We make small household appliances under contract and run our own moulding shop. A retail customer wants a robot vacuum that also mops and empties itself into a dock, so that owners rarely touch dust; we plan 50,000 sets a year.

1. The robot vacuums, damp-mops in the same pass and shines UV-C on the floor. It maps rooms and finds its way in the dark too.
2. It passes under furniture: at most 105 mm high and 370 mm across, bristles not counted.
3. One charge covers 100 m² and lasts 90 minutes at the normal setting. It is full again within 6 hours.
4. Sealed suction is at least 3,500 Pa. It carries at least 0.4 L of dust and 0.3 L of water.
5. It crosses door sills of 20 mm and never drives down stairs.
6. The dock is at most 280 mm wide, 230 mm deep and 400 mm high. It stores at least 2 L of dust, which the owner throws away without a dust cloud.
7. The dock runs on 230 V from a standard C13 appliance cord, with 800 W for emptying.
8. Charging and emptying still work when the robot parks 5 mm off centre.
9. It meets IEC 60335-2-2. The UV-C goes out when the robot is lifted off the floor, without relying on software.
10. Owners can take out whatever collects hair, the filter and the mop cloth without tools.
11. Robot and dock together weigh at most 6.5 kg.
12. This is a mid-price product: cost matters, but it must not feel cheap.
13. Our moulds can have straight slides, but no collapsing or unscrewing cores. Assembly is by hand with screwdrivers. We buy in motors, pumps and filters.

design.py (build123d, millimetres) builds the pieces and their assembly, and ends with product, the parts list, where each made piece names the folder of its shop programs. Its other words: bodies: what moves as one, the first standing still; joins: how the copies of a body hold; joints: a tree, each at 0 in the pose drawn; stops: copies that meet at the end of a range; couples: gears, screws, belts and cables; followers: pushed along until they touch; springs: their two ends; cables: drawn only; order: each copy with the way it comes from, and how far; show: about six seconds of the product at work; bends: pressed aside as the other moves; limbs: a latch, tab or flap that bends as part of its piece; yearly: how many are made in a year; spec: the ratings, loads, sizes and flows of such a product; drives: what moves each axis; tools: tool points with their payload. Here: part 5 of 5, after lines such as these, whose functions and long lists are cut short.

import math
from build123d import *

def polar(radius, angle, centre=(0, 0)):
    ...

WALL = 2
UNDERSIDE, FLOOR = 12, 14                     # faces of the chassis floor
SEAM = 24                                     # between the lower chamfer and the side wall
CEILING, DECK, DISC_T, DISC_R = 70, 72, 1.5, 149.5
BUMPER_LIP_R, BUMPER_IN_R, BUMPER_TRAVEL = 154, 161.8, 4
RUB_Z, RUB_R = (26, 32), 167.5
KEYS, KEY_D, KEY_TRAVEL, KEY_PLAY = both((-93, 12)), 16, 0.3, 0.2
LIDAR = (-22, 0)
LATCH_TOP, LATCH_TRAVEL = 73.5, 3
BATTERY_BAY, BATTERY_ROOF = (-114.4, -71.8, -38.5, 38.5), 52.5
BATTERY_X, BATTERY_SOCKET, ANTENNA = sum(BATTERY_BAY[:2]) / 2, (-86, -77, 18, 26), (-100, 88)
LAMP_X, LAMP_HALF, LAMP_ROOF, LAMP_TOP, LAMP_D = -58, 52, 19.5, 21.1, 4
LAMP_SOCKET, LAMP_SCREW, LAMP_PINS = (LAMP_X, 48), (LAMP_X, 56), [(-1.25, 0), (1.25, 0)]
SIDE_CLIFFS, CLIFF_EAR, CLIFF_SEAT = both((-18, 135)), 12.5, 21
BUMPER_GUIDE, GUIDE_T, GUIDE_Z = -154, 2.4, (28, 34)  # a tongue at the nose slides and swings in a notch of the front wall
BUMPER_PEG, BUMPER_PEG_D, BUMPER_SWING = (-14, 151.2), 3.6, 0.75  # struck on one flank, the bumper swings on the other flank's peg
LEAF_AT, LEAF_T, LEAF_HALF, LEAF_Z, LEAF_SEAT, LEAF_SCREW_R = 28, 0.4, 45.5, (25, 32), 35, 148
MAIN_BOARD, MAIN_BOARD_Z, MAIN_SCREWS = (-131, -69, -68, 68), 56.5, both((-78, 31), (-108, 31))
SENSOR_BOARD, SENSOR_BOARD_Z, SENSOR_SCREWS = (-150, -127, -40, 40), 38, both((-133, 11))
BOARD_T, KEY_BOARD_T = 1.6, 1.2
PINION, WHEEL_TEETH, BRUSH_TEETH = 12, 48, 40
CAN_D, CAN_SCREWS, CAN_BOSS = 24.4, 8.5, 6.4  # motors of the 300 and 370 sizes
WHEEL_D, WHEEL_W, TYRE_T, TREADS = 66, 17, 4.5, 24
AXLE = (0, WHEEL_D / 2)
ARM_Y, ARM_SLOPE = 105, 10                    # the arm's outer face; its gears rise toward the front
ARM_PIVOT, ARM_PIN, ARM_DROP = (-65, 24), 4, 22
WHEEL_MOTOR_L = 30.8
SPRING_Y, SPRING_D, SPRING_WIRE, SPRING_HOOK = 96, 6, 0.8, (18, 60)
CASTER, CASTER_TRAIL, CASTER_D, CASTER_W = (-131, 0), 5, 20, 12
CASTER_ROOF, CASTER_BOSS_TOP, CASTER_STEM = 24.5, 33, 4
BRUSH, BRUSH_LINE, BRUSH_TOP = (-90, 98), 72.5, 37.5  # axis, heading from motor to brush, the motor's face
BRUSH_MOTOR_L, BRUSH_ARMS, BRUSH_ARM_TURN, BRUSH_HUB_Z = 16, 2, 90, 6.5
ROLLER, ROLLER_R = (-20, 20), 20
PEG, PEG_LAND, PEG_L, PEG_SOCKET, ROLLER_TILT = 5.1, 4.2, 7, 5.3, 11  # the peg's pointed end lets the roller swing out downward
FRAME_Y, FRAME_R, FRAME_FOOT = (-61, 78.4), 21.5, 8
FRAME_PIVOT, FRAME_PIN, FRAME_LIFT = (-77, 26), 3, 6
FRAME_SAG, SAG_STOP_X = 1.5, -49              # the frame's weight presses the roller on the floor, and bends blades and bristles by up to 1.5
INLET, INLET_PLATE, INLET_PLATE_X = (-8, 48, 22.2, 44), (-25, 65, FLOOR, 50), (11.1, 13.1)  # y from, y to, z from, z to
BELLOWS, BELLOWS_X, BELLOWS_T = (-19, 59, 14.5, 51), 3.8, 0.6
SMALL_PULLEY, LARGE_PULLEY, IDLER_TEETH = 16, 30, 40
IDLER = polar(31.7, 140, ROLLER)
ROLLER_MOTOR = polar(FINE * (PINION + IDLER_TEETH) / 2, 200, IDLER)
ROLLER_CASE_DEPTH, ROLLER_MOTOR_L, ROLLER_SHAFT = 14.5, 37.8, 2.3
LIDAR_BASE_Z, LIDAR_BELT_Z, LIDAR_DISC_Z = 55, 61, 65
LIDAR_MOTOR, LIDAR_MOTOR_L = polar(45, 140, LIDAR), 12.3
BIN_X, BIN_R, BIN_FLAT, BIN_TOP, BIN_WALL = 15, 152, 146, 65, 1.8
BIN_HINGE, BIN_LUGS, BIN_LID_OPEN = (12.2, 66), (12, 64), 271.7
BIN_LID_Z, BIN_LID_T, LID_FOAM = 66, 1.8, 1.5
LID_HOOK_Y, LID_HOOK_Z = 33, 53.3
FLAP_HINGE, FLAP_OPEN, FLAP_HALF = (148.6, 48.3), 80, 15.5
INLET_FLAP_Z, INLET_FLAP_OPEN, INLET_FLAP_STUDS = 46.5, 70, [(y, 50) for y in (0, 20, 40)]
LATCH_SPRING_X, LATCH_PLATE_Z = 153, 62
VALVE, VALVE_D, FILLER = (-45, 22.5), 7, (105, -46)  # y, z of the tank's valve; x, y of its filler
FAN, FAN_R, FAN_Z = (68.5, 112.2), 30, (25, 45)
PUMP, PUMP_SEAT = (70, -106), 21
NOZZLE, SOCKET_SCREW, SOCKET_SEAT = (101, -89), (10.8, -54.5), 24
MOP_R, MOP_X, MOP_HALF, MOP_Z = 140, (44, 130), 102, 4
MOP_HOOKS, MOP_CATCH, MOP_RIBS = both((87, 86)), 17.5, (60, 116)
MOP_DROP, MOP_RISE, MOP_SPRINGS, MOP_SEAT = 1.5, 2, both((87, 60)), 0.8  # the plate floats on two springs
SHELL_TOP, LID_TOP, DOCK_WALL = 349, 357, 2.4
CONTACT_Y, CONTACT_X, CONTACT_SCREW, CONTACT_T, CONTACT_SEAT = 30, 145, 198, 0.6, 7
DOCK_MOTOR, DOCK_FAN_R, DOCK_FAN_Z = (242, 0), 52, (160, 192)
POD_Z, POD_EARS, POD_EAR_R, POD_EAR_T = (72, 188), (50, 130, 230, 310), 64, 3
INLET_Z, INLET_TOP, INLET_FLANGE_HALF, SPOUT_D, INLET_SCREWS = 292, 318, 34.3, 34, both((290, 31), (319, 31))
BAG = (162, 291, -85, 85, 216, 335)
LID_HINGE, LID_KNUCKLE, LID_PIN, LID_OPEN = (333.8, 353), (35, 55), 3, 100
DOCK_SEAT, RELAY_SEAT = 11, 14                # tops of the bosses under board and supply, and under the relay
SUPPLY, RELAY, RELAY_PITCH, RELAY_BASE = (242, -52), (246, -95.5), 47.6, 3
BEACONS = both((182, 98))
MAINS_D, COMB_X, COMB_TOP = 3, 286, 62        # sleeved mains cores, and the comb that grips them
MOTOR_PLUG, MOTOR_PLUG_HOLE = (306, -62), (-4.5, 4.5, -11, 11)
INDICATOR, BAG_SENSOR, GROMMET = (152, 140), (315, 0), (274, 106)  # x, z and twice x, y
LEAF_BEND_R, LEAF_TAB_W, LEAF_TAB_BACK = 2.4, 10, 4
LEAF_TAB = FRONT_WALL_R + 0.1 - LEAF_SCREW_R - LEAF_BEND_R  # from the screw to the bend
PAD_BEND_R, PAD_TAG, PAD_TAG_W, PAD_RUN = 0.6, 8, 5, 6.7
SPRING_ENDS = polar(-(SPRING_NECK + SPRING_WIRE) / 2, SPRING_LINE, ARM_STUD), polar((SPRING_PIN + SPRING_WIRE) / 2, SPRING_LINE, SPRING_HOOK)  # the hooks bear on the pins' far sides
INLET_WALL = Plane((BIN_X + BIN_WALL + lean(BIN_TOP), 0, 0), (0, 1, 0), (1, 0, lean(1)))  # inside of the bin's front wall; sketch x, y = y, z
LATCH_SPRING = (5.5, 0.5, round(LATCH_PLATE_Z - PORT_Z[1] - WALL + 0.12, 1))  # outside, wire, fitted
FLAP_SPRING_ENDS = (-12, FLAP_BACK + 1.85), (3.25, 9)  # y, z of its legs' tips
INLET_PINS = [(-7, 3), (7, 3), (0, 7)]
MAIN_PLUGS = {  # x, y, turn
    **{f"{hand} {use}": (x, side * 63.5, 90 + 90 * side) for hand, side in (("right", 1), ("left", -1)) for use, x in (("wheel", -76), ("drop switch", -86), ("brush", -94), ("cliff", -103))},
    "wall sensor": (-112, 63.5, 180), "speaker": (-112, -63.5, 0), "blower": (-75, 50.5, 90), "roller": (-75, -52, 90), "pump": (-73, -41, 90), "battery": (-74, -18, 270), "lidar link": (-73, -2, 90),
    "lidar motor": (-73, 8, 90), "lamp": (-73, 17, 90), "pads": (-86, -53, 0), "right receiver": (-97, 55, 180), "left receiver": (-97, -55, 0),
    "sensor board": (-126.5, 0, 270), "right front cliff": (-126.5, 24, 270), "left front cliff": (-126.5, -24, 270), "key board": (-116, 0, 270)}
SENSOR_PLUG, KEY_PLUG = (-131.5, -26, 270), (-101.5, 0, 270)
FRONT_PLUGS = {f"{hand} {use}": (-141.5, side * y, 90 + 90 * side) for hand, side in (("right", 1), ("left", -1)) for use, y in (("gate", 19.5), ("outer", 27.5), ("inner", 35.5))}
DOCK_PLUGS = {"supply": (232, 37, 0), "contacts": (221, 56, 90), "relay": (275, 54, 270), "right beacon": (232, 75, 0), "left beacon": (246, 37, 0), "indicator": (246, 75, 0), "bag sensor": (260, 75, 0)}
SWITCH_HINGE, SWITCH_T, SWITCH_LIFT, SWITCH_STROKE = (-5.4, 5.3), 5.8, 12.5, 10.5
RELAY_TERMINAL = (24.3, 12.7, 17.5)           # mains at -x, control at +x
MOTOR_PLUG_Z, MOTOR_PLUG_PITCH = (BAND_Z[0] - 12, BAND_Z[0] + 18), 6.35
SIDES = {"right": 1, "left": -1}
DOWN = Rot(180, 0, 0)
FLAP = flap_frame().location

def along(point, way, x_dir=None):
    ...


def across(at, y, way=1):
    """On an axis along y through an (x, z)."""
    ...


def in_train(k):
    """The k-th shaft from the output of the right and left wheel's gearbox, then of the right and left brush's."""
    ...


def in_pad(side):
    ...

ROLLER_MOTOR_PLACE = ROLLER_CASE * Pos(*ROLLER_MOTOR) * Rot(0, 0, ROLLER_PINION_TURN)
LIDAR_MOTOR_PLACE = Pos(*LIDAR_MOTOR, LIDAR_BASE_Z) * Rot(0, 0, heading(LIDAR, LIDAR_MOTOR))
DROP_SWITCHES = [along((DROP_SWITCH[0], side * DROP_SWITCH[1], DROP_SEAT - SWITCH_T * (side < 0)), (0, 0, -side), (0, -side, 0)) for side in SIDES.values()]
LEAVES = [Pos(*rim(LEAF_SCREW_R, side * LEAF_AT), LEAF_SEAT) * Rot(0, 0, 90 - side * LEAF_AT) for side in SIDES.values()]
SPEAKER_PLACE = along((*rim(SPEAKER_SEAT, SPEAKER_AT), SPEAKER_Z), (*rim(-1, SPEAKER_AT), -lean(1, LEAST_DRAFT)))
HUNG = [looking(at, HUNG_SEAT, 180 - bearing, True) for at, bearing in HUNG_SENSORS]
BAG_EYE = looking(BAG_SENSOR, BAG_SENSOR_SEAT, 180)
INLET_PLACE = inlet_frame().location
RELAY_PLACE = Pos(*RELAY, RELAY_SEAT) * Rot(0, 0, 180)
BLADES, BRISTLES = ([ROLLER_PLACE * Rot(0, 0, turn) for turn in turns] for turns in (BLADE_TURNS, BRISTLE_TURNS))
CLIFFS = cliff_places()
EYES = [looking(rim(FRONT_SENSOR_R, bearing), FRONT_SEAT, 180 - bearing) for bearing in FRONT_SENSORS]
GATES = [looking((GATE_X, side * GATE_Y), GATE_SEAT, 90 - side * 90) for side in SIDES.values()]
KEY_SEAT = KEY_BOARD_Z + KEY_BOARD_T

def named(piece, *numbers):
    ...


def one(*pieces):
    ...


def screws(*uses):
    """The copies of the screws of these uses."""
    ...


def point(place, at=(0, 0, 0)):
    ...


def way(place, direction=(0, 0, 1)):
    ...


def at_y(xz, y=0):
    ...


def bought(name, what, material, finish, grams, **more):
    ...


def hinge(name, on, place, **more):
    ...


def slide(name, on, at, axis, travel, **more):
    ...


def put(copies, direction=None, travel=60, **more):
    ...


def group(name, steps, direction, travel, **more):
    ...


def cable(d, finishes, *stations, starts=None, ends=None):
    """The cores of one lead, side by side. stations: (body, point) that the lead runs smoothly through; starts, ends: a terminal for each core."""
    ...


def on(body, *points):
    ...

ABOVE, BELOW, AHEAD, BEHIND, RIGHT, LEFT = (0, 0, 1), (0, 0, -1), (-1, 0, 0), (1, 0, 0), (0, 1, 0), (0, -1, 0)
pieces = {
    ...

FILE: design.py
    **bought("Speaker", "mylar voice speaker 28 mm, 8 ohm 0.5 W", "steel", "black plastic", 6),
    **bought("Pump", "miniature diaphragm water pump 12 V 1.5 W", "PP", "white plastic", 38),
    **bought("Tank valve", "self-closing push-in tank valve 4 mm, for a 7 mm hole", "silicone", "white rubber", 0.5),
    **bought("Water socket", "socket for a tank valve 4 mm, sealing bore 3.6, with hose barb and screw ear", "acetal", "white plastic", 1),
    **bought("Drip nozzle", "push-in drip nozzle for a 5 mm hole, with hose barb 3 mm", "silicone", "white rubber", 0.3),
    **bought("HEPA filter", "pleated filter H13, 70 x 49 x 11, gasketed frame", "paper", "white plastic", 10),
    **bought("Prefilter", "nylon mesh and foam filter 70 x 49 x 4", "foam", "dark grey foam", 3),
    **bought("Dust bag", "nonwoven dust bag 2.4 L with card collar and self-closing rubber flap", "fabric", "white fabric", 25),
    **bought("Exhaust filter", "pleated ring filter 78 x 35 x 12", "paper", "white plastic", 12),
    **bought("Power supply", "enclosed power supply 230 V to 19 V 1 A, 20 W", "PC", "black plastic", 75),
    **bought("Relay", "solid state relay 25 A, 24 to 380 V AC, control 3 to 32 V DC, with terminal cover", "PBT", "white plastic", 107),
    **bought("Motor connector", "three-pole snap-in socket with keyed, latching plug, 6.35 pitch, 250 V 10 A", "PA6", "white plastic", 6),
    **bought("Mains inlet", "IEC appliance inlet C14, 10 A, with fuse, snap-in, 2 mm panel", "PA6", "black plastic", 17),  # the fuse is a slow 5 A
    **bought("Grommet", "sealing grommet for a 5 mm hole in a 2.4 mm wall, for three wires", "rubber", "black rubber", 0.15),
}

bodies = {
    "dock": [],
    "dock lid": one("Dock lid", "Lid seal"),
    "dock fan": one("Dock motor rotor"),
    "chassis": one("Chassis", "Bottom cover", "Top frame", "Top disc", "Key bezel", "Right wheel hood", "Left wheel hood", "Lidar base", "Lidar link", "Lidar bearing inner", "Lidar motor", "Lidar belt",
                   "Turret guard", "Fan cup", "Blower", "Fan seal", "Fan duct", "Duct gasket", "Duct rim gasket", "Pump", "Water socket", "Drip nozzle", "Battery", "UV lamp", "Lamp socket", "Lamp reflector",
                   "Inlet gasket", "Inlet plate", "Battery socket", "Antenna", "Quartz window", "Speaker", "Main board", "Sensor board", "Key board")
    + [copy for piece in ("Bumper leaf spring", "Charging pad", "Arm pin", "Hood pin", "Wheel spring", "Drop switch", "Brush gearcase", "Brush gear cover", "Brush motor", "Pivot cap", "Key switch", "Light gate",
                            "Lidar motor screw") for copy in named(piece, 1, 2)]
    + named("Gear pin", 3, 4, 7, 8) + named("Cliff sensor", 1, 2, 3, 4) + named("Infrared sensor", 1, 2, 3, 5, 6, 7, 8) + named("Switch screw", 1, 2, 3, 4)
    + screws("hoods", "brush cases", "lidar", "top", "right brush cover", "left brush cover", "right brush motor", "left brush motor", "pivot caps", "cliff", "pads", "pump", "leaves", "sensor board", "main board",
             "front", "guard", "keys", "duct", "hung", "bottom"),
    "mop": one("Mop plate", "Mop cloth") + named("Mop spring", 1, 2) + named("Hook tape", 1, 2) + named("Loop tape", 1, 2),
    "bumper": one("Bumper", "Bumper window", "Rub strip", "Right bumper strip", "Left bumper strip") + screws("strips"),
    "caster": one("Caster fork", "Caster stem", "Caster clip", "Caster axle"),
    "caster wheel": one("Caster wheel"),
    "roller frame": one("Roller frame", "Roller guard", "Scraper", "Roller gearcase", "Roller gear cover", "Roller bush", "Idler pin", "Roller belt", "Roller motor", "Roller end cap", "Roller bearing outer")
    + named("Frame pin", 1, 2) + screws("roller cover", "roller case", "roller motor"),
    "roller": one("Roller core", "Roller plug", "Roller pin", "Roller pulley", "Roller bearing inner") + named("Roller blade", 1, 2) + named("Roller bristles", 1, 2) + named("Felt washer", 1, 2),
    "roller idler": one("Roller idler"),
    "roller rotor": one("Roller motor rotor", "Roller pinion"),
    "lidar": one("Lidar rotor", "Lidar bearing outer", "Range finder", "Lidar hood") + screws("finder"),
    "lidar pulley": one("Lidar motor rotor", "Lidar pulley"),
    "fan": one("Blower impeller"),
    "bin": one("Bin", "Tank lid", "Fill plug", "Tank valve", "Inlet flap", "HEPA filter", "Prefilter", "Bin cover", "Latch spring", "Flap spring", "Flap pin") + named("Bin lid pin", 1, 2),
    "bin lid": one("Bin lid", "Bin lid gasket"),
    "latch": one("Bin latch"),
    "flap": one("Discharge flap"),
}
UNDOCKED, BIN_OUT, HOOK_BEND = {"chassis": 400}, 300, 4
joints = [
    hinge("dock lid", "dock", across(LID_HINGE, 0), range=[0, LID_OPEN], holds_by="hand"),
    hinge("dock fan", "dock", Pos(*DOCK_MOTOR, DOCK_FAN_Z[0])),
    slide("chassis", "dock", at_y(AXLE), AHEAD, UNDOCKED["chassis"], loose=True),  # the robot rolls and steers on its wheels
    slide("bumper", "chassis", (BUMPER_GUIDE, 0, sum(GUIDE_Z) / 2), BEHIND, BUMPER_TRAVEL)
    | {"type": "turn-slide", "about": list(ABOVE), "range": {"slide": [0, BUMPER_TRAVEL], "turn": [-BUMPER_SWING, BUMPER_SWING]}, "after": {"bumper.slide": BUMPER_TRAVEL / 2}},
    slide("mop", "chassis", (MOP_HOOKS[0][0], 0, FLOOR), ABOVE, MOP_RISE, lifted=True, holds_by="load") | {"range": [-MOP_DROP, MOP_RISE]},  # the floor holds it against its springs
    hinge("caster", "chassis", Pos(*CASTER, CASTER_ROOF + 4)),
    hinge("caster wheel", "caster", across((CASTER[0] + CASTER_TRAIL, CASTER_D / 2), 0)),
    hinge("roller frame", "chassis", across(FRAME_PIVOT, 0, -1), range=[-FRAME_SAG, FRAME_LIFT], holds_by="load", lifted=True),
    hinge("roller", "roller frame", across(ROLLER, 0, -1)),  # its underside sweeps rearward
    hinge("roller idler", "roller frame", across(IDLER, FRAME_Y[0] - 6, -1)),
    hinge("roller rotor", "roller frame", across(ROLLER_MOTOR, FRAME_Y[0], -1)),
    hinge("lidar", "chassis", Pos(*LIDAR, LIDAR_BELT_Z)),
    hinge("lidar pulley", "chassis", LIDAR_MOTOR_PLACE),
    hinge("fan", "chassis", Pos(*FAN, FAN_Z[0])),
    slide("bin", "chassis", (80, 0, FLOOR), BEHIND, BIN_OUT, comes_out=True, after=UNDOCKED | {"latch": LATCH_TRAVEL}),
    hinge("bin lid", "bin", across(BIN_HINGE, sum(BIN_LUGS) / 2, -1), range=[0, BIN_LID_OPEN], holds_by="hand", lifted=True,
          after=UNDOCKED | {"latch": LATCH_TRAVEL, "bin": BIN_OUT, "lid hook": HOOK_BEND}),
    slide("latch", "bin", (159, 0, LATCH_PLATE_Z + 5), BELOW, LATCH_TRAVEL),
    hinge("flap", "bin", across(FLAP_HINGE, 0, -1), range=[0, FLAP_OPEN], holds_by="load"),
]
limbs = [{"name": "lid hook", "of": "Bin lid-1", "box": [[BIN_FLAT, LID_HOOK_Y - 8, LID_HOOK_Z - 3], [BIN_FLAT + 2, LID_HOOK_Y + 8, BIN_LID_Z - 0.5]], "at": [BIN_FLAT + 0.8, LID_HOOK_Y, BIN_LID_Z],
          "axis": list(LEFT), "range": [0, HOOK_BEND]},
         {"name": "inlet flap", "of": "Inlet flap-1", "box": [[BIN_X + 1, INLET[0] - 3, INLET[2] - 3], [BIN_X + 5, INLET[1] + 3, INLET_FLAP_Z]],
          "at": point(INLET_WALL.location, (sum(INLET[:2]) / 2, INLET_FLAP_Z, BELLOWS_T)), "axis": list(LEFT), "range": [0, INLET_FLAP_OPEN]}]
limbs += [{"name": f"{hand} mop hook", "of": "Mop plate-1", "box": [[x - 4.1, y - 2.6, MOP_Z + WALL + 0.3], [x + 4.1, y + 2.6, MOP_CATCH + MOP_DROP + 4]], "at": [x, y + side * 0.7, MOP_Z + WALL],
           "axis": [side, 0, 0], "range": [0, HOOK_BEND]} for (hand, side), (x, y) in zip(SIDES.items(), MOP_HOOKS)]
couples = [
    {"follows": "roller idler", "drive": "roller", "between": one("Roller idler", "Roller pulley"), "belt": "Roller belt-1"},
    {"follows": "roller rotor", "drive": "roller idler", "ratio": -IDLER_TEETH / PINION, "between": one("Roller pinion", "Roller idler")},
    {"follows": "lidar pulley", "drive": "lidar", "between": one("Lidar pulley", "Lidar rotor"), "belt": "Lidar belt-1"},
]
drives = [
    {"joint": "roller", "by": one("Roller motor", "Roller motor rotor"), "rated": 0.042, "peak": 0.25, "speed": 7600, "brake": False},
    {"joint": "lidar", "by": one("Lidar motor", "Lidar motor rotor"), "rated": 0.003, "peak": 0.013, "speed": 1980, "brake": False},
    {"joint": "fan", "by": one("Blower", "Blower impeller"), "rated": 0.01, "peak": 0.02, "speed": 132000, "brake": False},
    {"joint": "dock fan", "by": one("Dock motor", "Dock motor rotor"), "rated": 0.15, "peak": 0.4, "speed": 180000, "brake": False},
]
stops = [
    {"joint": "dock lid", "at": LID_OPEN, "between": one("Dock lid", "Dock shell")},
    {"joint": "bin lid", "at": BIN_LID_OPEN, "between": one("Bin lid", "Bin")},
    {"joint": "bumper.slide", "at": 0, "between": one("Right bumper strip", "Chassis")},
    {"joint": "bumper.slide", "at": BUMPER_TRAVEL, "between": one("Right bumper strip", "Chassis")},
    {"joint": "mop", "at": -MOP_DROP, "between": ["right mop hook", "Chassis-1"]},
    {"joint": "mop", "at": MOP_RISE, "between": one("Mop plate", "Chassis")},
    {"joint": "roller frame", "at": -FRAME_SAG, "between": one("Roller frame", "Chassis")},
    {"joint": "roller frame", "at": FRAME_LIFT, "between": one("Roller frame", "Top frame")},
    {"joint": "latch", "at": 0, "between": one("Bin latch", "Bin cover")},
    {"joint": "latch", "at": LATCH_TRAVEL, "between": one("Bin latch", "Bin cover")},
    {"joint": "flap", "at": FLAP_OPEN, "between": one("Discharge flap", "Bin cover")},
]
springs = [
    {"copy": "Latch spring-1", "from": ["bin", [LATCH_SPRING_X, 0, LATCH_PLATE_Z - LATCH_SPRING[2]]], "to": ["latch", [LATCH_SPRING_X, 0, LATCH_PLATE_Z]]},
    {"copy": "Flap spring-1", "from": ["bin", point(FLAP, (1.8, *FLAP_SPRING_ENDS[1]))], "to": ["flap", point(FLAP, (-1.8, *FLAP_SPRING_ENDS[0]))]},
    *({"copy": f"Mop spring-{n}", "from": ["mop", [*at, MOP_Z + WALL]], "to": ["chassis", [*at, UNDERSIDE + MOP_SEAT]]} for n, at in enumerate(MOP_SPRINGS, 1)),
]
JOINS = {
    "glue": [("Top disc", "Top frame"), ("Key bezel", "Top frame"), ("Bumper window", "Bumper"), ("Rub strip", "Bumper"), ("Speaker", "Top frame"), ("Antenna", "Top frame"),
             ("Bag seal", "Bag holder"), ("Duct gasket", "Fan duct"), ("Duct rim gasket", "Top frame"), ("Bin lid gasket", "Bin lid"), ("Fan seal", "Blower"),
             ("Quartz window", "Bottom cover"), ("Lamp reflector", "Chassis"), ("Lidar link", "Lidar base"), ("Lidar hood", "Lidar rotor"), ("Dock fascia", "Dock panel"), ("Indicator", "Dock band"),
             ("Lidar bearing inner", "Lidar base"), ("Lidar bearing outer", "Lidar rotor"), ("Roller bearing outer", "Roller end cap"), ("Felt washer", "Roller plug"),
             ("Bin cover", "Bin"), ("Bag holder", "Bag inlet")],  # these two with solvent cement
    "press": [("Caster stem", "Caster fork"), ("Roller bush", "Roller gearcase"), ("Roller pinion", "Roller motor rotor"),
              ("Roller pin", "Roller plug"), ("Roller bearing inner", "Roller pin"), ("Frame pin", "Roller frame"), ("Lidar pulley", "Lidar motor rotor"),
              # rubber and paper are drawn stretched or squeezed into what they grip
              ("Fill plug", "Tank lid"), ("Fan cup", "Chassis"), ("Blower", "Fan cup"), ("Drip nozzle", "Chassis"), ("Lid seal", "Dock lid"), ("Port gasket", "Dock panel"), ("Grommet", "Dock shell"),
              ("Inlet gasket", "Inlet plate"), ("Inlet flap", "Bin"), ("Tank valve", "Bin"), ("Scraper", "Roller guard"), ("Upper motor cup", "Dock motor"), ("Lower motor cup", "Dock motor"), ("Lower motor cup", "Motor pod")],
    "weld": [("Tank lid", "Bin"), ("Roller plug", "Roller core"), ("Left duct half", "Right duct half")],  # ultrasonic
    "snap": [("Roller guard", "Roller frame"), ("Battery socket", "Chassis"), ("Mains inlet", "Dock housing"), ("Motor connector", "Dock band"), ("Caster clip", "Caster stem"), ("Caster axle", "Caster fork")],
    "rests": [("Dust bag", "Bag holder"), ("Motor filter", "Dock shell"), ("HEPA filter", "Bin"), ("Prefilter", "Bin"), ("Exhaust filter", "Motor pod")],
}
joins = [[*one(*pair), how] for how, pairs in JOINS.items() for pair in pairs] + [["Frame pin-2", "Roller gearcase-1", "press"], ["Felt washer-2", "Roller core-1", "glue"]]
joins += [[copy, "Dock housing-1", "glue"] for copy in named("Dock foot", 1, 2, 3, 4) + named("Exhaust foam", 1, 2)]
followers, modules, brushes = [], [], []


def gear_steps(n, motor_name, motor_number, output, cover, uses, inward):
    """Assembly of the n-th gearbox, from the motor's side inward."""
    outward = [-v for v in inward]
    rotor = f"{motor_name} rotor-{motor_number}"
    joins.append([f"Pinion-{n}", rotor, "press"])
    return [put([f"{motor_name}-{motor_number}", rotor], outward, 20), put(screws(uses[0]), inward, 30), put(f"Pinion-{n}", inward, 30), put(named("Gear pin", n, n + 4), inward, 30),
            put(f"First cluster-{n}", inward, 30), put(f"Second cluster-{n}", inward, 30), put(output, inward, 40), put(cover, inward, 30), put(screws(uses[1]), inward, 20)]


def gear_train(n, unit, carrier, output, teeth, rotor):
    """The clusters and rotor of the n-th gearbox as bodies that follow its output."""
    stages = [(f"{unit} second", f"Second cluster-{n}", teeth), (f"{unit} first", f"First cluster-{n}", WHEEL_TEETH), (f"{unit} rotor", f"Pinion-{n}", WHEEL_TEETH)]
    before = unit, output
    for k, (name, copy, driven_teeth) in enumerate(stages, 1):
        bodies[name] = [copy] + [rotor] * (k == 3)
        place = in_train(k)[n - 1] * Pos(0, 0, 6)
        joints.append(hinge(name, carrier, place) | {"axis": joints[-1]["axis"]})
        couples.append({"follows": name, "drive": before[0], "ratio": -driven_teeth / PINION, "between": [copy, before[1]]})
        before = name, copy


for n, (hand, side) in enumerate(SIDES.items(), 1):
    arm, wheel, brush, key, lever = (f"{hand} {name}" for name in ("arm", "wheel", "brush", "key", "drop switch"))
    case, cover, hood = one(*(f"{hand.title()} {name}" for name in ("arm", "arm cover", "wheel hood")))
    inward, outward, tufts = (0, -side, 0), (0, side, 0), named("Brush tuft", *range(BRUSH_ARMS * (n - 1) + 1, BRUSH_ARMS * n + 1))
    bodies[arm] = [case, cover, f"Wheel bush-{n}", f"Wheel motor-{n}", f"Spring pin-{n}"] + named("Gear pin", n, n + 4) + screws(f"{hand} arm", f"{hand} wheel motor")
    bodies[wheel] = [f"Wheel gear-{n}", f"Wheel hub-{n}", f"Tyre-{n}"] + screws(f"{hand} hub")
    bodies[brush] = [f"Brush gear-{n}", f"Brush hub-{n}"] + tufts + screws(f"{hand} brush")
    bodies[key] = [f"Key-{n}", f"Key switch plunger-{n}"]
    bodies[lever] = [f"Drop switch lever-{n}"]
    joints += [slide(key, "chassis", (*KEYS[n - 1], DECK), BELOW, KEY_TRAVEL, holds_by=[f"Key switch plunger-{n}", f"Key switch-{n}"]),
               hinge(lever, "chassis", DROP_SWITCHES[n - 1] * Pos(*SWITCH_HINGE, SWITCH_T / 2) * DOWN, range=[0, SWITCH_STROKE]),
               hinge(arm, "chassis", across(ARM_PIVOT, side * SPRING_Y), range=[0, ARM_DROP], lifted=True),
               hinge(wheel, arm, across(AXLE, side * ARM_Y, -1))]
    gear_train(n, wheel, arm, f"Wheel gear-{n}", WHEEL_TEETH, f"Wheel motor rotor-{n}")
    joints.append(hinge(brush, "chassis", along((BRUSH[0], side * BRUSH[1], SEAM), (0, 0, side))))
    gear_train(n + 2, brush, "chassis", f"Brush gear-{n}", BRUSH_TEETH, f"Brush motor rotor-{n}")
    drives += [{"joint": wheel, "by": [f"Wheel motor-{n}", f"Wheel motor rotor-{n}"], "rated": 0.15, "peak": 0.5, "speed": 470, "brake": False},
               {"joint": brush, "by": [f"Brush motor-{n}", f"Brush motor rotor-{n}"], "rated": 0.03, "peak": 0.15, "speed": 900, "brake": False}]
    stops += [{"joint": arm, "at": at, "between": [case, hood]} for at in (0, ARM_DROP)]
    followers.append({"joint": lever, "between": [f"Drop switch lever-{n}", case], "toward": -1})
    springs.append({"copy": f"Wheel spring-{n}", "from": [arm, at_y(SPRING_ENDS[0], side * SPRING_Y)], "to": ["chassis", at_y(SPRING_ENDS[1], side * SPRING_Y)]})
    springs.append({"copy": f"Bumper leaf spring-{n}", "from": ["chassis", point(LEAVES[n - 1])],
                    "to": ["bumper", point(LEAVES[n - 1], (-side * LEAF_HALF, LEAF_TAB + LEAF_BEND_R + LEAF_T, sum(LEAF_Z) / 2 - LEAF_SEAT))]})
    joins += [[f"Wheel bush-{n}", case, "press"], [f"Arm pin-{n}", hood, "press"], [f"Tyre-{n}", f"Wheel hub-{n}", "overmould"], [f"Charging pad-{n}", "Chassis-1", "glue"],
              [f"Riser gasket-{n}", "Dock shell-1", "glue"], [f"Spring pin-{n}", case, "press"], [f"Hood pin-{n}", hood, "press"],
              [f"Mop spring-{n}", "Mop plate-1", "press"], [f"Hook tape-{n}", "Mop plate-1", "glue"], [f"Loop tape-{n}", "Mop cloth-1", "sew"],
              [f"Key switch-{n}", "Key board-1", "solder"], [f"Bin lid pin-{n}", "Bin-1", "press"], [f"Dock lid pin-{n}", "Dock shell-1", "press"],
              [f"Roller blade-{n}", "Roller core-1", "glue"], [f"Roller bristles-{n}", "Roller core-1", "glue"], *([tuft, f"Brush hub-{n}", "glue"] for tuft in tufts)]
    modules += group(f"{hand} wheel module", [
        put(hood), put(f"Hood pin-{n}", inward, 30), put([f"Drop switch-{n}", f"Drop switch lever-{n}"], BELOW, 70), put(named("Switch screw", 2 * n - 1, 2 * n), BELOW, 70),
        *group(arm, [put(case), put([f"Wheel bush-{n}", f"Spring pin-{n}"], inward, 30), *gear_steps(n, "Wheel motor", n, f"Wheel gear-{n}", cover, (f"{hand} wheel motor", f"{hand} arm"), inward),
                     *group(wheel, [put(f"Wheel hub-{n}"), put(f"Tyre-{n}", outward, 25)], outward, 30),  # the tyre is moulded onto the hub
                     put(screws(f"{hand} hub"), outward, 20)], BELOW, 80),
        put(f"Arm pin-{n}", inward, 35), put(f"Wheel spring-{n}", ABOVE, 20)], ABOVE, 90)
    modules += group(f"{hand} brush drive", [
        put(f"Brush gearcase-{n}"), *gear_steps(n + 2, "Brush motor", n, f"Brush gear-{n}", f"Brush gear cover-{n}", (f"{hand} brush motor", f"{hand} brush cover"), BELOW)], ABOVE, 80)
    brushes += [*group(brush, [put(f"Brush hub-{n}"), put(tufts, BELOW, 10)], BELOW, 20), put(screws(f"{hand} brush"), BELOW, 15)]

roller_module = [
    put("Roller frame-1"), put("Frame pin-1", RIGHT, 15), *group("bellows", [put("Inlet plate-1"), put("Inlet gasket-1", AHEAD, 10)], BEHIND, 10),
    *group("roller drive", [
        put("Roller gearcase-1"), put("Roller bush-1", LEFT, 30), put(one("Idler pin") + ["Frame pin-2"], LEFT, 30), put(one("Roller motor", "Roller motor rotor"), RIGHT, 20),
        put(screws("roller motor"), LEFT, 30), put("Roller pinion-1", LEFT, 30), put(one("Roller idler", "Roller pulley"), LEFT, 30), put("Roller belt-1", LEFT, 20),
        put("Roller gear cover-1", LEFT, 15), put(screws("roller cover"), LEFT, 15)], LEFT, 60),
    put(screws("roller case"), LEFT, 30)]
roller = [  # goes in from below and comes out the same way for cleaning
    {"group": "roller", "steps": [
        put("Roller core-1"), put("Roller plug-1", RIGHT, 15), put("Roller pin-1", RIGHT, 20),
        *(put(f"{piece}-{n}", way(place, (*polar(1, 17), 0)), 15) for piece, places in (("Roller blade", BLADES), ("Roller bristles", BRISTLES)) for n, place in enumerate(places, 1)),
        put("Felt washer-1", RIGHT, 15), put("Felt washer-2", LEFT, 15),
        *group("end cap", [put("Roller end cap-1"), put(one("Roller bearing outer", "Roller bearing inner"), LEFT, 10)], RIGHT, 15)]},
    put("@roller", turn={"at": at_y(ROLLER, FRAME_Y[0] + 1.2), "axis": list(AHEAD), "angle": ROLLER_TILT}, path=[[0, *(round(v, 2) for v in polar(5.5, -ROLLER_TILT))], [0, 0, -60]]),
    *group("guard", [put("Roller guard-1"), put("Scraper-1", BELOW, 10)], BELOW, 30)]
lidar_module = [
    put("Lidar base-1"), put("Lidar link-1", BELOW, 20), put(one("Lidar motor", "Lidar motor rotor"), BELOW, 20), put(named("Lidar motor screw", 1, 2), ABOVE, 15), put("Lidar pulley-1", ABOVE, 15),
    *group("lidar head", [put("Lidar rotor-1"), put(one("Lidar bearing outer", "Lidar bearing inner"), BELOW, 15), put("Range finder-1", ABOVE, 20), put(screws("finder"), ABOVE, 30),
                          put("Lidar hood-1", ABOVE, 30)], ABOVE, 20),
    put("Lidar belt-1", in_place="wound")]
top = [
    put("Top frame-1"), put("Turret guard-1", BELOW, 80), put(screws("guard"), BELOW, 50), *group("lidar module", lidar_module, BELOW, 80), put(screws("lidar"), BELOW, 50),
    put(named("Key", 1, 2), BELOW, 60),
    *group("key board", [put("Key board-1"), *(put([f"Key switch-{n}", f"Key switch plunger-{n}"], ABOVE, 10) for n in (1, 2))], BELOW, 50), put(screws("keys"), BELOW, 50),
    put("Speaker-1", way(SPEAKER_PLACE), 20), put(named("Infrared sensor", 1, 2, 3) + one("Antenna", "Duct rim gasket"), BELOW, 50), put(screws("hung"), BELOW, 50),
    *group("fan duct", [put("Fan duct-1"), put("Duct gasket-1", LEFT, 10)], BELOW, 60), put(screws("duct"), BELOW, 40),
    put("Top disc-1", ABOVE, 30), put("Key bezel-1", ABOVE, 10)]
dust_bin = [
    put("Bin-1"), put("Tank valve-1", AHEAD, 15), put("Inlet flap-1", path=[[6, 0, 0], [0, 0, 50]]), put("Tank lid-1", ABOVE, 15), put("Fill plug-1", ABOVE, 15), put("HEPA filter-1", ABOVE, 60), put("Prefilter-1", ABOVE, 60),
    *group("bin lid", [put("Bin lid-1"), put("Bin lid gasket-1", BELOW, 20)], ABOVE, 20), put("Bin lid pin-1", LEFT, 15), put("Bin lid pin-2", RIGHT, 15),
    *group("bin cover", [put("Bin cover-1"), *group("latch", [put("Bin latch-1"), put("Latch spring-1", BELOW, 12)], AHEAD, 40),
                         *group("flap", [put("Discharge flap-1"), put("Flap spring-1", BEHIND, 15), put("Flap pin-1", RIGHT, 50)], AHEAD, 30)], BEHIND, 30)]
robot = [
    put("Chassis-1"),
    *group("caster", [put("Caster fork-1"), put("Caster stem-1", BELOW, 35),
                      *group("caster wheel", [put("Caster wheel-1"), put("Caster axle-1", RIGHT, 25)], BELOW, 25)], BELOW, 45), put("Caster clip-1", BEHIND, 7),
    put(named("Cliff sensor", 1, 2, 3, 4) + one("Lamp socket"), ABOVE, 70), put(screws("cliff"), ABOVE), put(named("Charging pad", 1, 2), BELOW, 20), put(screws("pads"), BELOW, 15),
    put(one("Battery socket", "Drip nozzle", "Water socket", "Pump", "Fan cup"), ABOVE, 70), put(screws("pump"), ABOVE), put(one("Blower", "Blower impeller"), ABOVE, 70), put("Fan seal-1", ABOVE, 40),
    *group("roller module", roller_module, ABOVE, 90), put(named("Pivot cap", 1, 2), ABOVE), put(screws("pivot caps"), ABOVE),
    *modules, put(screws("hoods"), BELOW, 20), put(screws("brush cases"), ABOVE), put(named("Bumper leaf spring", 1, 2), ABOVE), put(screws("leaves"), ABOVE),
    put(named("Infrared sensor", 5, 6, 7, 8) + named("Light gate", 1, 2) + one("Sensor board"), ABOVE), put(screws("front", "sensor board"), ABOVE), put("Main board-1", ABOVE), put(screws("main board"), ABOVE),
    *group("bin", dust_bin, BEHIND, 170), *group("top", top, ABOVE, 70), put(screws("top"), BELOW, 70),
    *group("bumper", [put("Bumper-1"), put("Bumper window-1", AHEAD, 170), put("Rub strip-1", AHEAD, 170)], AHEAD, 200),
    put("Right bumper strip-1", BELOW, 30), put("Left bumper strip-1", BELOW, 30), put(screws("strips"), BELOW, 30),
    put(one("Battery", "Lamp reflector"), BELOW), put("UV lamp-1", BELOW, 30), *group("bottom cover", [put("Bottom cover-1"), put("Quartz window-1", ABOVE, 10)], BELOW, 20), put(screws("bottom"), BELOW, 20),
    *roller, *brushes,
    *group("mop", [put("Mop plate-1"), put(named("Mop spring", 1, 2), ABOVE, 10),  # the cloth, with its loop tapes sewn on, peels off for washing
                   *group("cloth", [put("Mop cloth-1"), *(put([f"Loop tape-{n}", f"Hook tape-{n}"], ABOVE, 10) for n in (1, 2))], BELOW, 10)], BELOW, 25)]
order = [
    put("Dock housing-1"), put(named("Dock foot", 1, 2, 3, 4), BELOW, 10), put(named("Dock contact", 1, 2), ABOVE, 140), put(screws("contacts"), ABOVE, 140),
    put(one("Dock board", "Power supply", "Relay") + named("Beacon", 1, 2), ABOVE, 140), put(screws("dock units") + named("Relay screw", 1, 2), ABOVE, 140), put("Mains inlet-1", BEHIND, 40),
    put(named("Exhaust foam", 1, 2), (0, 0, 1), 70),
    *group("duct", [put("Left duct half-1"), put("Right duct half-1", RIGHT, 15), put("Port gasket-1", AHEAD, 10),
                    *group("front", [put("Dock panel-1"), put("Dock fascia-1", AHEAD, 40)], AHEAD, 40)], ABOVE, 140),
    *group("band", [put("Dock band-1"), put(one("Indicator", "Motor connector"), ABOVE, 30)], ABOVE, 80),
    *group("tower", [
        put("Dock shell-1"), put("Riser gasket-1", BELOW, 130), put(["Riser gasket-2", "Grommet-1"], ABOVE, 160),
        *group("pod", [put("Motor pod-1"), put(one("Lower motor cup", "Exhaust filter"), ABOVE, 130),
                       *group("motor", [put(one("Dock motor", "Dock motor rotor")), put("Upper motor cup-1", ABOVE, 25)], ABOVE, 130)], BELOW, 80),
        put(screws("pod"), BELOW, 130), put("Motor filter-1", ABOVE, 160), put("Bag inlet-1", ABOVE, 160), put("Infrared sensor-4", ABOVE, 40), put(screws("chamber"), ABOVE, 160),
        *group("bag holder", [put("Bag holder-1"), put("Bag seal-1", AHEAD, 10)], None, 0, path=[[-8, 0, 0], [0, 0, 100]])], ABOVE, 150),
    put(screws("tower"), BELOW, 90), put("Dust bag-1", ABOVE, 160), *group("lid", [put("Dock lid-1"), put("Lid seal-1", BELOW, 15)], ABOVE, 20), put("Dock lid pin-1", RIGHT, 32), put("Dock lid pin-2", LEFT, 32),
    *group("robot", robot, AHEAD, 100)]

# Rails
#   230 V, slow 5 A fuse: dock's inlet, to the supply and, through the relay and the socket in the band, to the dock's motor (3.5 A); the motor's frame is earthed. The cores are sleeved and held in a comb.
#   19 V 1 A: dock's supply, to the dock board and, switched there, through contacts, pads and a 2 A fuse to the BQ24650 on the main board, which charges at 0.8 A to 16.8 V without the controller.
#   14.4 V, 4.5 A at full power: battery, through its own fuse, its socket and the main switch (a DMP3013SFV, turned on by the power key and held by the controller) to the main board's plane; under 0.1 mA when off.
#   5 V 1 A: converter, fed from that plane or from the dock, for lidar and amplifier. 3.3 V 0.4 A: regulator, for controller, radio and sensors.
# Drivers and inputs on the main board, each with its own lead; plugs that fit each other's headers have the same pin-out
#   Wheel motors: a DRV8870 each, limited to 1 A; their Hall encoders share the lead. Roller (0.8 A) and side brushes, each with a shunt that senses a jam, pump, lamp and lidar motor: an AO3400A each, pulsed.
#   Blower: 2.4 A from the plane on two pairs of cores, with speed command and speed signal. Lidar link: 5 V through an AO3401A, and serial data; the turning range finder is fed by its coil and has no lead.
#   Speaker: PAM8302. Cliff, wall and docking sensors, keys and drop switches, and through the sensor board the obstacle sensors and light gates: the controller's inputs.
#   A wheel that hangs down opens its drop switch: the controller stops the brushes at once, and the wheels after 1 s when driving forward or at once in reverse; an AO3401A cuts the lamp's supply whatever the controller does.
# On the dock board an ATtiny1614 switches relay, contacts, beacons and indicator, and reads the bag sensor. Leads and their ways
CORES = [f"{colour} plastic" for colour in ("red", "black", "white", "yellow", "blue", "orange", "grey", "purple", "brown", "green")]
RED, BLACK, BROWN, BLUE, EARTH, HOSE = CORES[:1], CORES[1:2], ["brown plastic"], ["blue plastic"], ["green plastic"], ["white rubber"]
SH, GH, ZE, PH, MATE = 3.5, 4.2, 4.9, 6.6, 7.7  # heights of the plugs, and how far the battery's stands out from the board's edge
SENSOR_SEAT = SENSOR_BOARD_Z + BOARD_T
RADIO_SOCKET = (-113.5, 50.5)


def plug(name, high=GH, pin=0):
    """The top of a plug; pin: how far along its row."""
    x, y, turn = MAIN_PLUGS[name]
    return *polar(pin, turn, (x, y)), MAIN_BOARD_Z + BOARD_T + high


def terminals(place, x, z):
    return [point(place, (side * x, 0, z)) for side in (1, -1)]


def front_leads(n, hand):
    """To the cliff sensor, the two obstacle sensors and the light gate at one side of the nose."""
    side, top = SIDES[hand], {use: (*FRONT_PLUGS[f"{hand} {use}"][:2], SENSOR_SEAT + high) for use, high in (("inner", GH), ("outer", GH), ("gate", SH))}
    ways = [(plug(f"{hand} front cliff"), [(-126.5, 25, 65), (-131, 30, 63.5), (-133, 34, 56), (-127, 36, 48), (-123.5, 36, 40), (-129, 35, 34.5), (-141, 33, 34.5)], point(CLIFFS[n], (0, 0, CLIFF_SEAT + 6))),
            (top["inner"], [(-141.5, 36, 49), (-142, 43, 56), (-143.5, 51, 55)], point(EYES[2 * n], (6, 0, 15))),
            (top["outer"], [(-141, 28, 50), (-138, 40, 58.5), (-137, 54, 59), (-130, 72, 59), (-120, 93, 58), (-116, 99.5, 55)], point(EYES[2 * n + 1], (6, 0, 15))),
            (top["gate"], [(-140.5, 20, 49), (-136, 32, 53), (-136, 52, 53.5), (-130, 67, 55), (-123, 78, 55)], point(GATES[n], (0, -4.5, 10.8)))]
    return [core for start, between, end in ways for core in cable(0.8, CORES[:3], *on("chassis", start, *((x, side * y, z) for x, y, z in between), end))]


def from_inlet(k, up):
    """From one of the inlet's tabs straight through its slot in the comb."""
    x, y = INLET_PINS[k]
    tab = point(INLET_PLACE, (x, y + up, -32))
    return [tab, *((COMB_X + ahead, *tab[1:]) for ahead in (2, -4))]


def into_relay(end, side):
    """Down through the cover onto a terminal."""
    x, y, z = RELAY_TERMINAL
    return [point(RELAY_PLACE, (end * x, side * y, z + up)) for up in (12, 6, 0)]


def into_socket(k):
    return [(MOTOR_PLUG[0], MOTOR_PLUG[1] + k * MOTOR_PLUG_PITCH, MOTOR_PLUG_Z[0] + up) for up in (-10, 0)]


def dock_plug(name, high=GH, pin=0):
    x, y, turn = DOCK_PLUGS[name]
    return *polar(pin, turn, (x, y)), DOCK_SEAT + BOARD_T + high

cables = [
    # tank to pump
    *cable(3.5, HOSE, *on("chassis", (BIN_X - 5, VALVE[0], VALVE[1] + 10), (10, -45, 38), (9, -54, 42), (10.5, -68, 54), (10.5, -75.5, 64), (14, -80, 67), (24, -80.5, 67), (36, -80.6, 67), (44, -82, 66), (54, -86, 64),
          (80, -111, 58), (PUMP[0] + 12, PUMP[1] - 5, PUMP_SEAT + 29))),
    # pump to nozzle
    *cable(3.5, HOSE, *on("chassis", (PUMP[0] + 12, PUMP[1] + 5, PUMP_SEAT + 29), (84, -100, 57), (96, -92, 56), (101, -89, 42), (*NOZZLE, FLOOR + 7))),
    # battery: straight through its plug, then down and under the board
    *cable(1.5, CORES[:3], *on("chassis", *((MAIN_BOARD[1] + out, MAIN_PLUGS["battery"][1], MAIN_BOARD_Z + BOARD_T + 2.2) for out in (0, MATE)), (-58, -18, 60), (-54.5, -16.5, 56), (-58, -14, 52.5), (-66, -10, 53.5), (-71, -1, 54.5),
          (-70.5, 15, 54.5), (-72.5, 21, 54.5), (BATTERY_SOCKET[1] + 1, sum(BATTERY_SOCKET[2:]) / 2, BATTERY_ROOF + 2))),
    # blower
    *cable(1, CORES[:6], *on("chassis", plug("blower", PH), (-75, 50, 67), (-81, 69, 65), (-73, 128, 61), (-32, 134, 61), (-22, 137, 54), (-8, 138, 53), (4, 147, 44), (44, 145, 42),
          (66, 146, 30), (FAN[0], FAN[1] + FAN_R, FAN_Z[0] + 5))),
    # roller motor
    *cable(1.2, CORES[:2], *on("chassis", plug("roller", PH), (-75, -52, 67), (-65, -42, 61), (-66, -28, 55), (-65, -17, 46)), *on("roller frame", (-57, -11, 37),
          point(ROLLER_MOTOR_PLACE, (0, 0, -ROLLER_MOTOR_L - 2))), ends=terminals(ROLLER_MOTOR_PLACE, 9.2, -ROLLER_MOTOR_L - 2), starts=[plug("roller", PH, pin) for pin in (-1, 1)]),
    # right wheel motor and encoder
    *cable(0.9, CORES[:5], *on("chassis", plug("right wheel"), (-76, 64, 65), (-78, 110, 61), (-75, 126, 50), (-45, 138, 57)), *on("right arm", (-38, 145, 42),
          point(in_train(3)[0], (8.6, 0, -WHEEL_MOTOR_L - 5)))),
    # right drop switch
    *cable(0.9, CORES[:2], *on("chassis", plug("right drop switch"), (-86, 64, 65), (-79, 124, 60), (-32, 131, 61), (-27, 133, 65), (-22, 129, 65), (-22, 122, 65), (-22, 116, 64),
          (-23, 113, 60), point(DROP_SWITCHES[0], (0, -5, 2.9)))),
    # right brush motor
    *cable(0.9, CORES[:2], *on("chassis", plug("right brush"), (-94, 64, 65), (-94, 71, 63), (-93, 72, 57), (-94, 67, 55.2), (-96.5, 62.5, 55.2),
          point(in_train(3)[2], (CAN_D / 3, 0, -BRUSH_MOTOR_L - 1.3))), ends=terminals(in_train(3)[2], CAN_D / 3, -BRUSH_MOTOR_L - 1.3)),
    # right side cliff sensor
    *cable(0.8, CORES[:3], *on("chassis", plug("right cliff"), (-103, 64, 65), (-102, 97, 65), (-88, 113, 56), (-72, 129, 56), (-42, 132, 58), (-18, 135, 31),
          point(CLIFFS[2], (0, 0, CLIFF_SEAT + 6)))),
    # right docking receiver
    *cable(0.8, CORES[:3], *on("chassis", plug("right receiver"), (-97, 55, 65), (-91, 67, 65), (-91, 103, 65), (-65, 130, 63), (9, 130, 65), (17, 132, 49), (42, 134, 23), (75, 134, 21),
          (98, 105, 21), (120, 100, 22), (126, 92, 43), point(HUNG[1], (6, 0, 15)))),
    # right charging pad: over the main board and round the lidar
    *cable(1.3, RED, *on("chassis", plug("pads", ZE, -0.75), (-87, -53, 67), (-83, -40, 67.5), (-78.5, -27, 68.3), (-78, 0, 68), (-78, 30, 68), (-66, 50, 65), (-42, 73, 63), (6, 80, 62), (24, 80.5, 62), (38, 82, 54),
          (44, 93, 22), (50, 89, 21), (74, 89, 21), (121, 97, 23), point(in_pad(1), (0, PAD_RUN + 0.8, PAD_TAG + 1)))),
    # left wheel motor and encoder
    *cable(0.9, CORES[:5], *on("chassis", plug("left wheel"), (-76, -64, 65), (-76, -125, 61), (-53, -134, 61)), *on("left arm", (-38, -145, 42),
          point(in_train(3)[1], (8.6, 0, -WHEEL_MOTOR_L - 5)))),
    # left drop switch
    *cable(0.9, CORES[:2], *on("chassis", plug("left drop switch"), (-86, -64, 65), (-84, -113, 65), (-69, -128, 63), (-27, -133, 65), (-22, -129, 65), (-22, -122, 65), (-22, -116, 64),
          (-23, -113, 60), point(DROP_SWITCHES[1], (0, -5, 2.9)))),
    # left brush motor: plus on the other terminal, as it turns against the right one
    *cable(0.9, CORES[:2], *on("chassis", plug("left brush"), (-94, -64, 65), (-94, -71, 63), (-93, -72, 57), (-94, -67, 55.2), (-96.5, -62.5, 55.2),
          point(in_train(3)[3], (CAN_D / 3, 0, -BRUSH_MOTOR_L - 1.3))), ends=terminals(in_train(3)[3], CAN_D / 3, -BRUSH_MOTOR_L - 1.3)[::-1]),
    # left side cliff sensor
    *cable(0.8, CORES[:3], *on("chassis", plug("left cliff"), (-103, -64, 65), (-102, -97, 65), (-87, -114, 58), (-72, -129, 58), (-42, -131, 58), (-18, -135, 31),
          point(CLIFFS[3], (0, 0, CLIFF_SEAT + 6)))),
    # left docking receiver
    *cable(0.8, CORES[:3], *on("chassis", plug("left receiver"), (-97, -55, 65), (-79, -56, 65), (-67, -64, 65), (-6, -66, 63), (10, -79, 61), (34, -81, 63), (71, -88, 56), (107, -88, 56),
          (126, -92, 43), point(HUNG[2], (6, 0, 15)))),
    # left charging pad
    *cable(1.3, BLACK, *on("chassis", plug("pads", ZE, 0.75), (-85, -53, 67), (-77, -54, 66), (-67, -62, 64), (-47, -62, 64), (-38, -67, 60), (-3, -67, 60), (13, -80, 58), (34, -81, 60),
          (56, -85, 56), (69, -85, 56), (80, -93, 48), (96, -93, 46), (121, -97, 23), point(in_pad(-1), (0, PAD_RUN + 0.8, PAD_TAG + 1)))),
    # wall sensor
    *cable(0.8, CORES[:3], *on("chassis", plug("wall sensor"), (-112, 64, 65), (-110, 89, 64), (-90, 109, 55), (-73, 128, 53), (-48, 141, 55), (-21, 145, 43), point(HUNG[0], (6, 0, 15)))),
    # speaker
    *cable(0.9, CORES[:2], *on("chassis", plug("speaker"), (-112, -64, 65), (-110, -90, 64), (-89, -112, 55), (-70, -130, 55), (-4, -133, 60), (10, -130, 65), (53, -131, 64), (74, -133, 46),
          point(SPEAKER_PLACE, (0, 0, 5)))),
    # pump
    *cable(0.9, CORES[:2], *on("chassis", plug("pump"), (-73, -41, 65), (-32, -42, 64), (-24, -47, 59), (11, -79, 55), (37, -82, 56), (44, -106, 35),
          (PUMP[0] - 22, PUMP[1], PUMP_SEAT + 13))),
    # lamp
    *cable(0.9, CORES[:2], *on("chassis", plug("lamp", ZE), (-72.5, 17, 65), (-67.5, 14, 63), (-66.5, 12, 52), (-68.5, 18, 38), (-68, 38, 34), (-59, 47, 33), (*LAMP_SOCKET, LAMP_TOP + 6))),
    # lidar link: this lead and the next three have a loop, so that they are plugged with the top held up
    *cable(0.8, CORES[:3], *on("chassis", plug("lidar link", SH), (-72.5, -2, 65), (-66.5, -1, 63), (-61, 0, 51), (-61, 8, 37), (-61, 28, 30), (-54, 33, 31), (-50, 24, 35), (-50, 11, 40), (-47, 3, 48), (-38, 0, 51.5),
          (LIDAR[0] - 10, 0, LIDAR_BASE_Z - 1))),
    # lidar motor
    *cable(0.9, CORES[:2], *on("chassis", plug("lidar motor", SH), (-72.5, 8, 65), (-67, 7, 63), (-65.5, 5, 52), (-66, 0, 34), (-60, -1, 25), (-53, 9, 24.5), (-50, 33, 25), (-53, 41, 30), (-57, 36, 35), (-56.5, 30, 37),
          point(LIDAR_MOTOR_PLACE, (-CAN_D / 3, 0, -LIDAR_MOTOR_L - 1.3))), ends=terminals(LIDAR_MOTOR_PLACE, CAN_D / 3, -LIDAR_MOTOR_L - 1.3)),
    # key board
    *cable(0.8, CORES[:5], *on("chassis", plug("key board", SH), (-116.5, 1, 65), (-121, 9, 66), (-134, 13, 65), (-142, 26, 63.5), (-137, 41, 64), (-124, 43, 67), (-112, 28, 67), (-111, 8, 66.8), (-108, 1, 66.6),
          (KEY_PLUG[0] - 2.5, 0, KEY_SEAT + 2.1))),
    # antenna
    *cable(1.13, BLACK, *on("chassis", (*RADIO_SOCKET, MAIN_BOARD_Z + BOARD_T + 2.4), (-114, 52, 65), (-117, 66, 67.5), (-111, 88, 68), (-97, 104, 68), (-86, 98, 68.3), (-86, 76, 68.3), (-93, 66, 68.3), (-99, 69, 68.6),
          (ANTENNA[0], ANTENNA[1] - 14, CEILING - 0.6))),
    # sensor board
    *cable(0.8, CORES, *on("chassis", plug("sensor board"), (-127, 0, 65), (-135, -5, 64), (-134.5, -19, 56), (-131.7, -25.5, 49), (*SENSOR_PLUG[:2], SENSOR_SEAT + GH))),
    # front cliff sensors, obstacle sensors and light gates
    *(core for n, hand in enumerate(SIDES) for core in front_leads(n, hand)),
    # live to the supply
    *cable(MAINS_D, BROWN, *on("dock", *from_inlet(0, -1.5), (270, -59, 46), (SUPPLY[0] + 24, SUPPLY[1] - 7, DOCK_SEAT + 24))),
    # neutral to the supply
    *cable(MAINS_D, BLUE, *on("dock", *from_inlet(1, -1.5), (270, -45, 46), (SUPPLY[0] + 24, SUPPLY[1] + 7, DOCK_SEAT + 24))),
    # live to the relay
    *cable(MAINS_D, BROWN, *on("dock", *from_inlet(0, 1.5), (275, -66, 55), (276, -84, 57), (272, -103, 54), *into_relay(-1, 1))),
    # relay to the motor's socket
    *cable(MAINS_D, BROWN, *on("dock", *into_relay(-1, -1)[::-1], (268, -76, 60), (276, -66, 79), (297, -67, 96), *into_socket(-1))),
    # earth to the motor's socket
    *cable(MAINS_D, EARTH, *on("dock", *from_inlet(2, 0), (274, -52.5, 65), (278, -56, 79), (297, -60.5, 96), *into_socket(0))),
    # neutral to the motor's socket
    *cable(MAINS_D, BLUE, *on("dock", *from_inlet(1, 1.5), (273, -45, 61), (277, -49, 78), (297, -54, 96), *into_socket(1))),
    # the motor's own lead: long enough to be plugged into the band with the tower held above it
    *cable(MAINS_D, BROWN + EARTH + BLUE, *on("dock", (*MOTOR_PLUG, MOTOR_PLUG_Z[1]), (306, -60, 162), (305, -46, 170), (303, -33, 158), (300, -31, 133), (296, -31, 95), (286, -26, 67), (268, -14, 60.5),
          (251, -5, 61), (243, -0.5, 68), (*DOCK_MOTOR, POD_Z[0] + 3), (*DOCK_MOTOR, POD_Z[0] + 8)), starts=[(*into_socket(k)[1][:2], MOTOR_PLUG_Z[1]) for k in (-1, 0, 1)]),
    # 19 V
    *cable(1.3, CORES[:2], *on("dock", dock_plug("supply", PH), (232, 37, 26), (204, 27, 16), (204, -25, 15), (205, -52, 25), (SUPPLY[0] - 31, SUPPLY[1], DOCK_SEAT + 14))),
    # relay's input: under the duct and along the front, 40 from the mains cores
    *(core for side, colour in ((1, RED), (-1, BLACK)) for core in cable(1, colour, *on("dock", dock_plug("relay", GH, side * 0.6), *(
        (x, y, z + 0.6 * side) for x, y, z in ((274, 53, 27), (262, 38, 28), (248, 24, 15), (243, -8, 12), (228, -27, 12), (222, -28.5, 26), (216, -29, 41), (204, -42, 44), (204, -70, 45), (214, -86, 52))),
        (221, RELAY[1] + side * 11, 50), *into_relay(1, -side)))),
    # right contact
    *cable(1.3, RED, *on("dock", dock_plug("contacts", ZE, -0.75), (221, 55, 26), (204, 31, 12), (CONTACT_SCREW + 6, CONTACT_Y, CONTACT_SEAT + CONTACT_T))),
    # right beacon
    *cable(1, CORES[:2], *on("dock", dock_plug("right beacon"), (232, 75, 26), (207, 76, 26), (190, 92, 26), (179, 98, 30), (BEACONS[0][0] - 6, BEACONS[0][1], DOCK_SEAT + 15))),
    # left contact
    *cable(1.3, BLACK, *on("dock", dock_plug("contacts", ZE, 0.75), (221, 57, 26), (205, 28, 12), (204, -29, 12), (CONTACT_SCREW + 6, -CONTACT_Y, CONTACT_SEAT + CONTACT_T))),
    # left beacon
    *cable(1, CORES[:2], *on("dock", dock_plug("left beacon"), (246, 37, 26), (236, 24, 15), (235, -7, 15), (218, -25, 16), (213, -28, 31), (198, -40, 32), (196, -78, 32), (179, -98, 30),
          (BEACONS[1][0] - 6, BEACONS[1][1], DOCK_SEAT + 15))),
    # indicator
    *cable(1, CORES[:2], *on("dock", dock_plug("indicator", SH), (246, 75, 26), (240, 69, 39), (218, 47, 61), (217, 45, 75), (199, 17, 103), (197, 12, 126), (190, 4, 136), (162, 0, 140),
          (INDICATOR[0] + 4.5, 0, INDICATOR[1])), ends=[(INDICATOR[0] + 4.5, side * 1.25, INDICATOR[1]) for side in (1, -1)]),
    # bag sensor
    *cable(0.8, CORES[:3], *on("dock", dock_plug("bag sensor", PH), (260, 75, 26), (262, 80, 60), (250, 100, 90), (228, 102, 72), (228, 84, 48), (244, 78, 72), (256, 60, 108), (260, 48, 134),
          (255, 60, 144), (238, 86, 150), (240, 102, 168), (264, 107, 177), (274, 106, 188), (274, 106, 194),
          (274, 106, 204), (274, 106, 208), (281, 102, 217), (296, 87, 222), (309, 64, 224), (313, 42, 229), (313, 29, 247), (313, 27, 290), (312, 25, 319), (310, 15, 328), point(BAG_EYE, (6, -5, 6)))),
]
ROLL = 360 / (math.pi * WHEEL_D)              # degrees of wheel to a millimetre of floor


def cleaning(distance, turns):
    return {"chassis": distance, "right wheel": distance * ROLL, "left wheel": distance * ROLL, "caster wheel": -distance * ROLL * WHEEL_D / CASTER_D,
            "lidar": 360 * turns, "roller": 720 * turns, "right brush": 360 * turns, "left brush": 360 * turns, "fan": 1080 * turns}


product = {
    "name": "Robot vacuum and mop with self-emptying dock",
    "yearly": 50000,
    "pieces": pieces, "bodies": bodies, "joins": joins, "joints": joints, "limbs": limbs, "stops": stops, "couples": couples, "followers": followers, "springs": springs, "drives": drives, "cables": cables, "order": order,
    "bends": [[f"Dock contact-{n}", presser] for n in (1, 2) for presser in (f"Charging pad-{n}", "Chassis-1")] + [one("Port gasket", "Bin cover")] + [one("Inlet gasket", piece) for piece in ("Roller frame", "Roller guard", "Bin")],
    "tools": [{"on": "Bin-1", "at": [80, 0, 40], "payload_kg": 0.45}],  # a full tank and bin
    "show": [
        {"move": cleaning(300, 2) | {"inlet flap": INLET_FLAP_OPEN}, "seconds": 2, "steady": True},
        {"move": {"bumper.slide": BUMPER_TRAVEL / 2, "bumper.turn": BUMPER_SWING, "roller frame": FRAME_LIFT, "mop": MOP_RISE, "lidar": 900}, "seconds": 0.4},
        {"move": {"bumper.slide": 0, "bumper.turn": 0, "roller frame": 0, "mop": 0, "caster": 180, "lidar": 1080}, "seconds": 0.4},
        {"move": cleaning(0, 5), "seconds": 2, "steady": True},
        {"move": {"flap": FLAP_OPEN, "dock fan": 2160}, "seconds": 0.8},
        {"move": {"flap": 0, "inlet flap": 0, "dock lid": LID_OPEN}, "seconds": 1}],
    "spec": {"grams": 5600, "size": [None, 2 * RUB_R, LID_TOP], "volts": 230, "watts": 800,
             "flows": [{"of": "air", "in": [ROLLER[0] + FRAME_R + 5, 20, 30], "out": [FAN[0] + 46, FAN[1] - 20, 35], "open": {"inlet flap": INLET_FLAP_OPEN}},  # cleaning: roller's outlet to blower's mouth
                       {"of": "air", "in": [BIN_FLAT - 10, 0, 34], "out": [BAG[1] - 8, 0, INLET_Z], "open": {"flap": FLAP_OPEN}}]},  # emptying: bin to bag
}
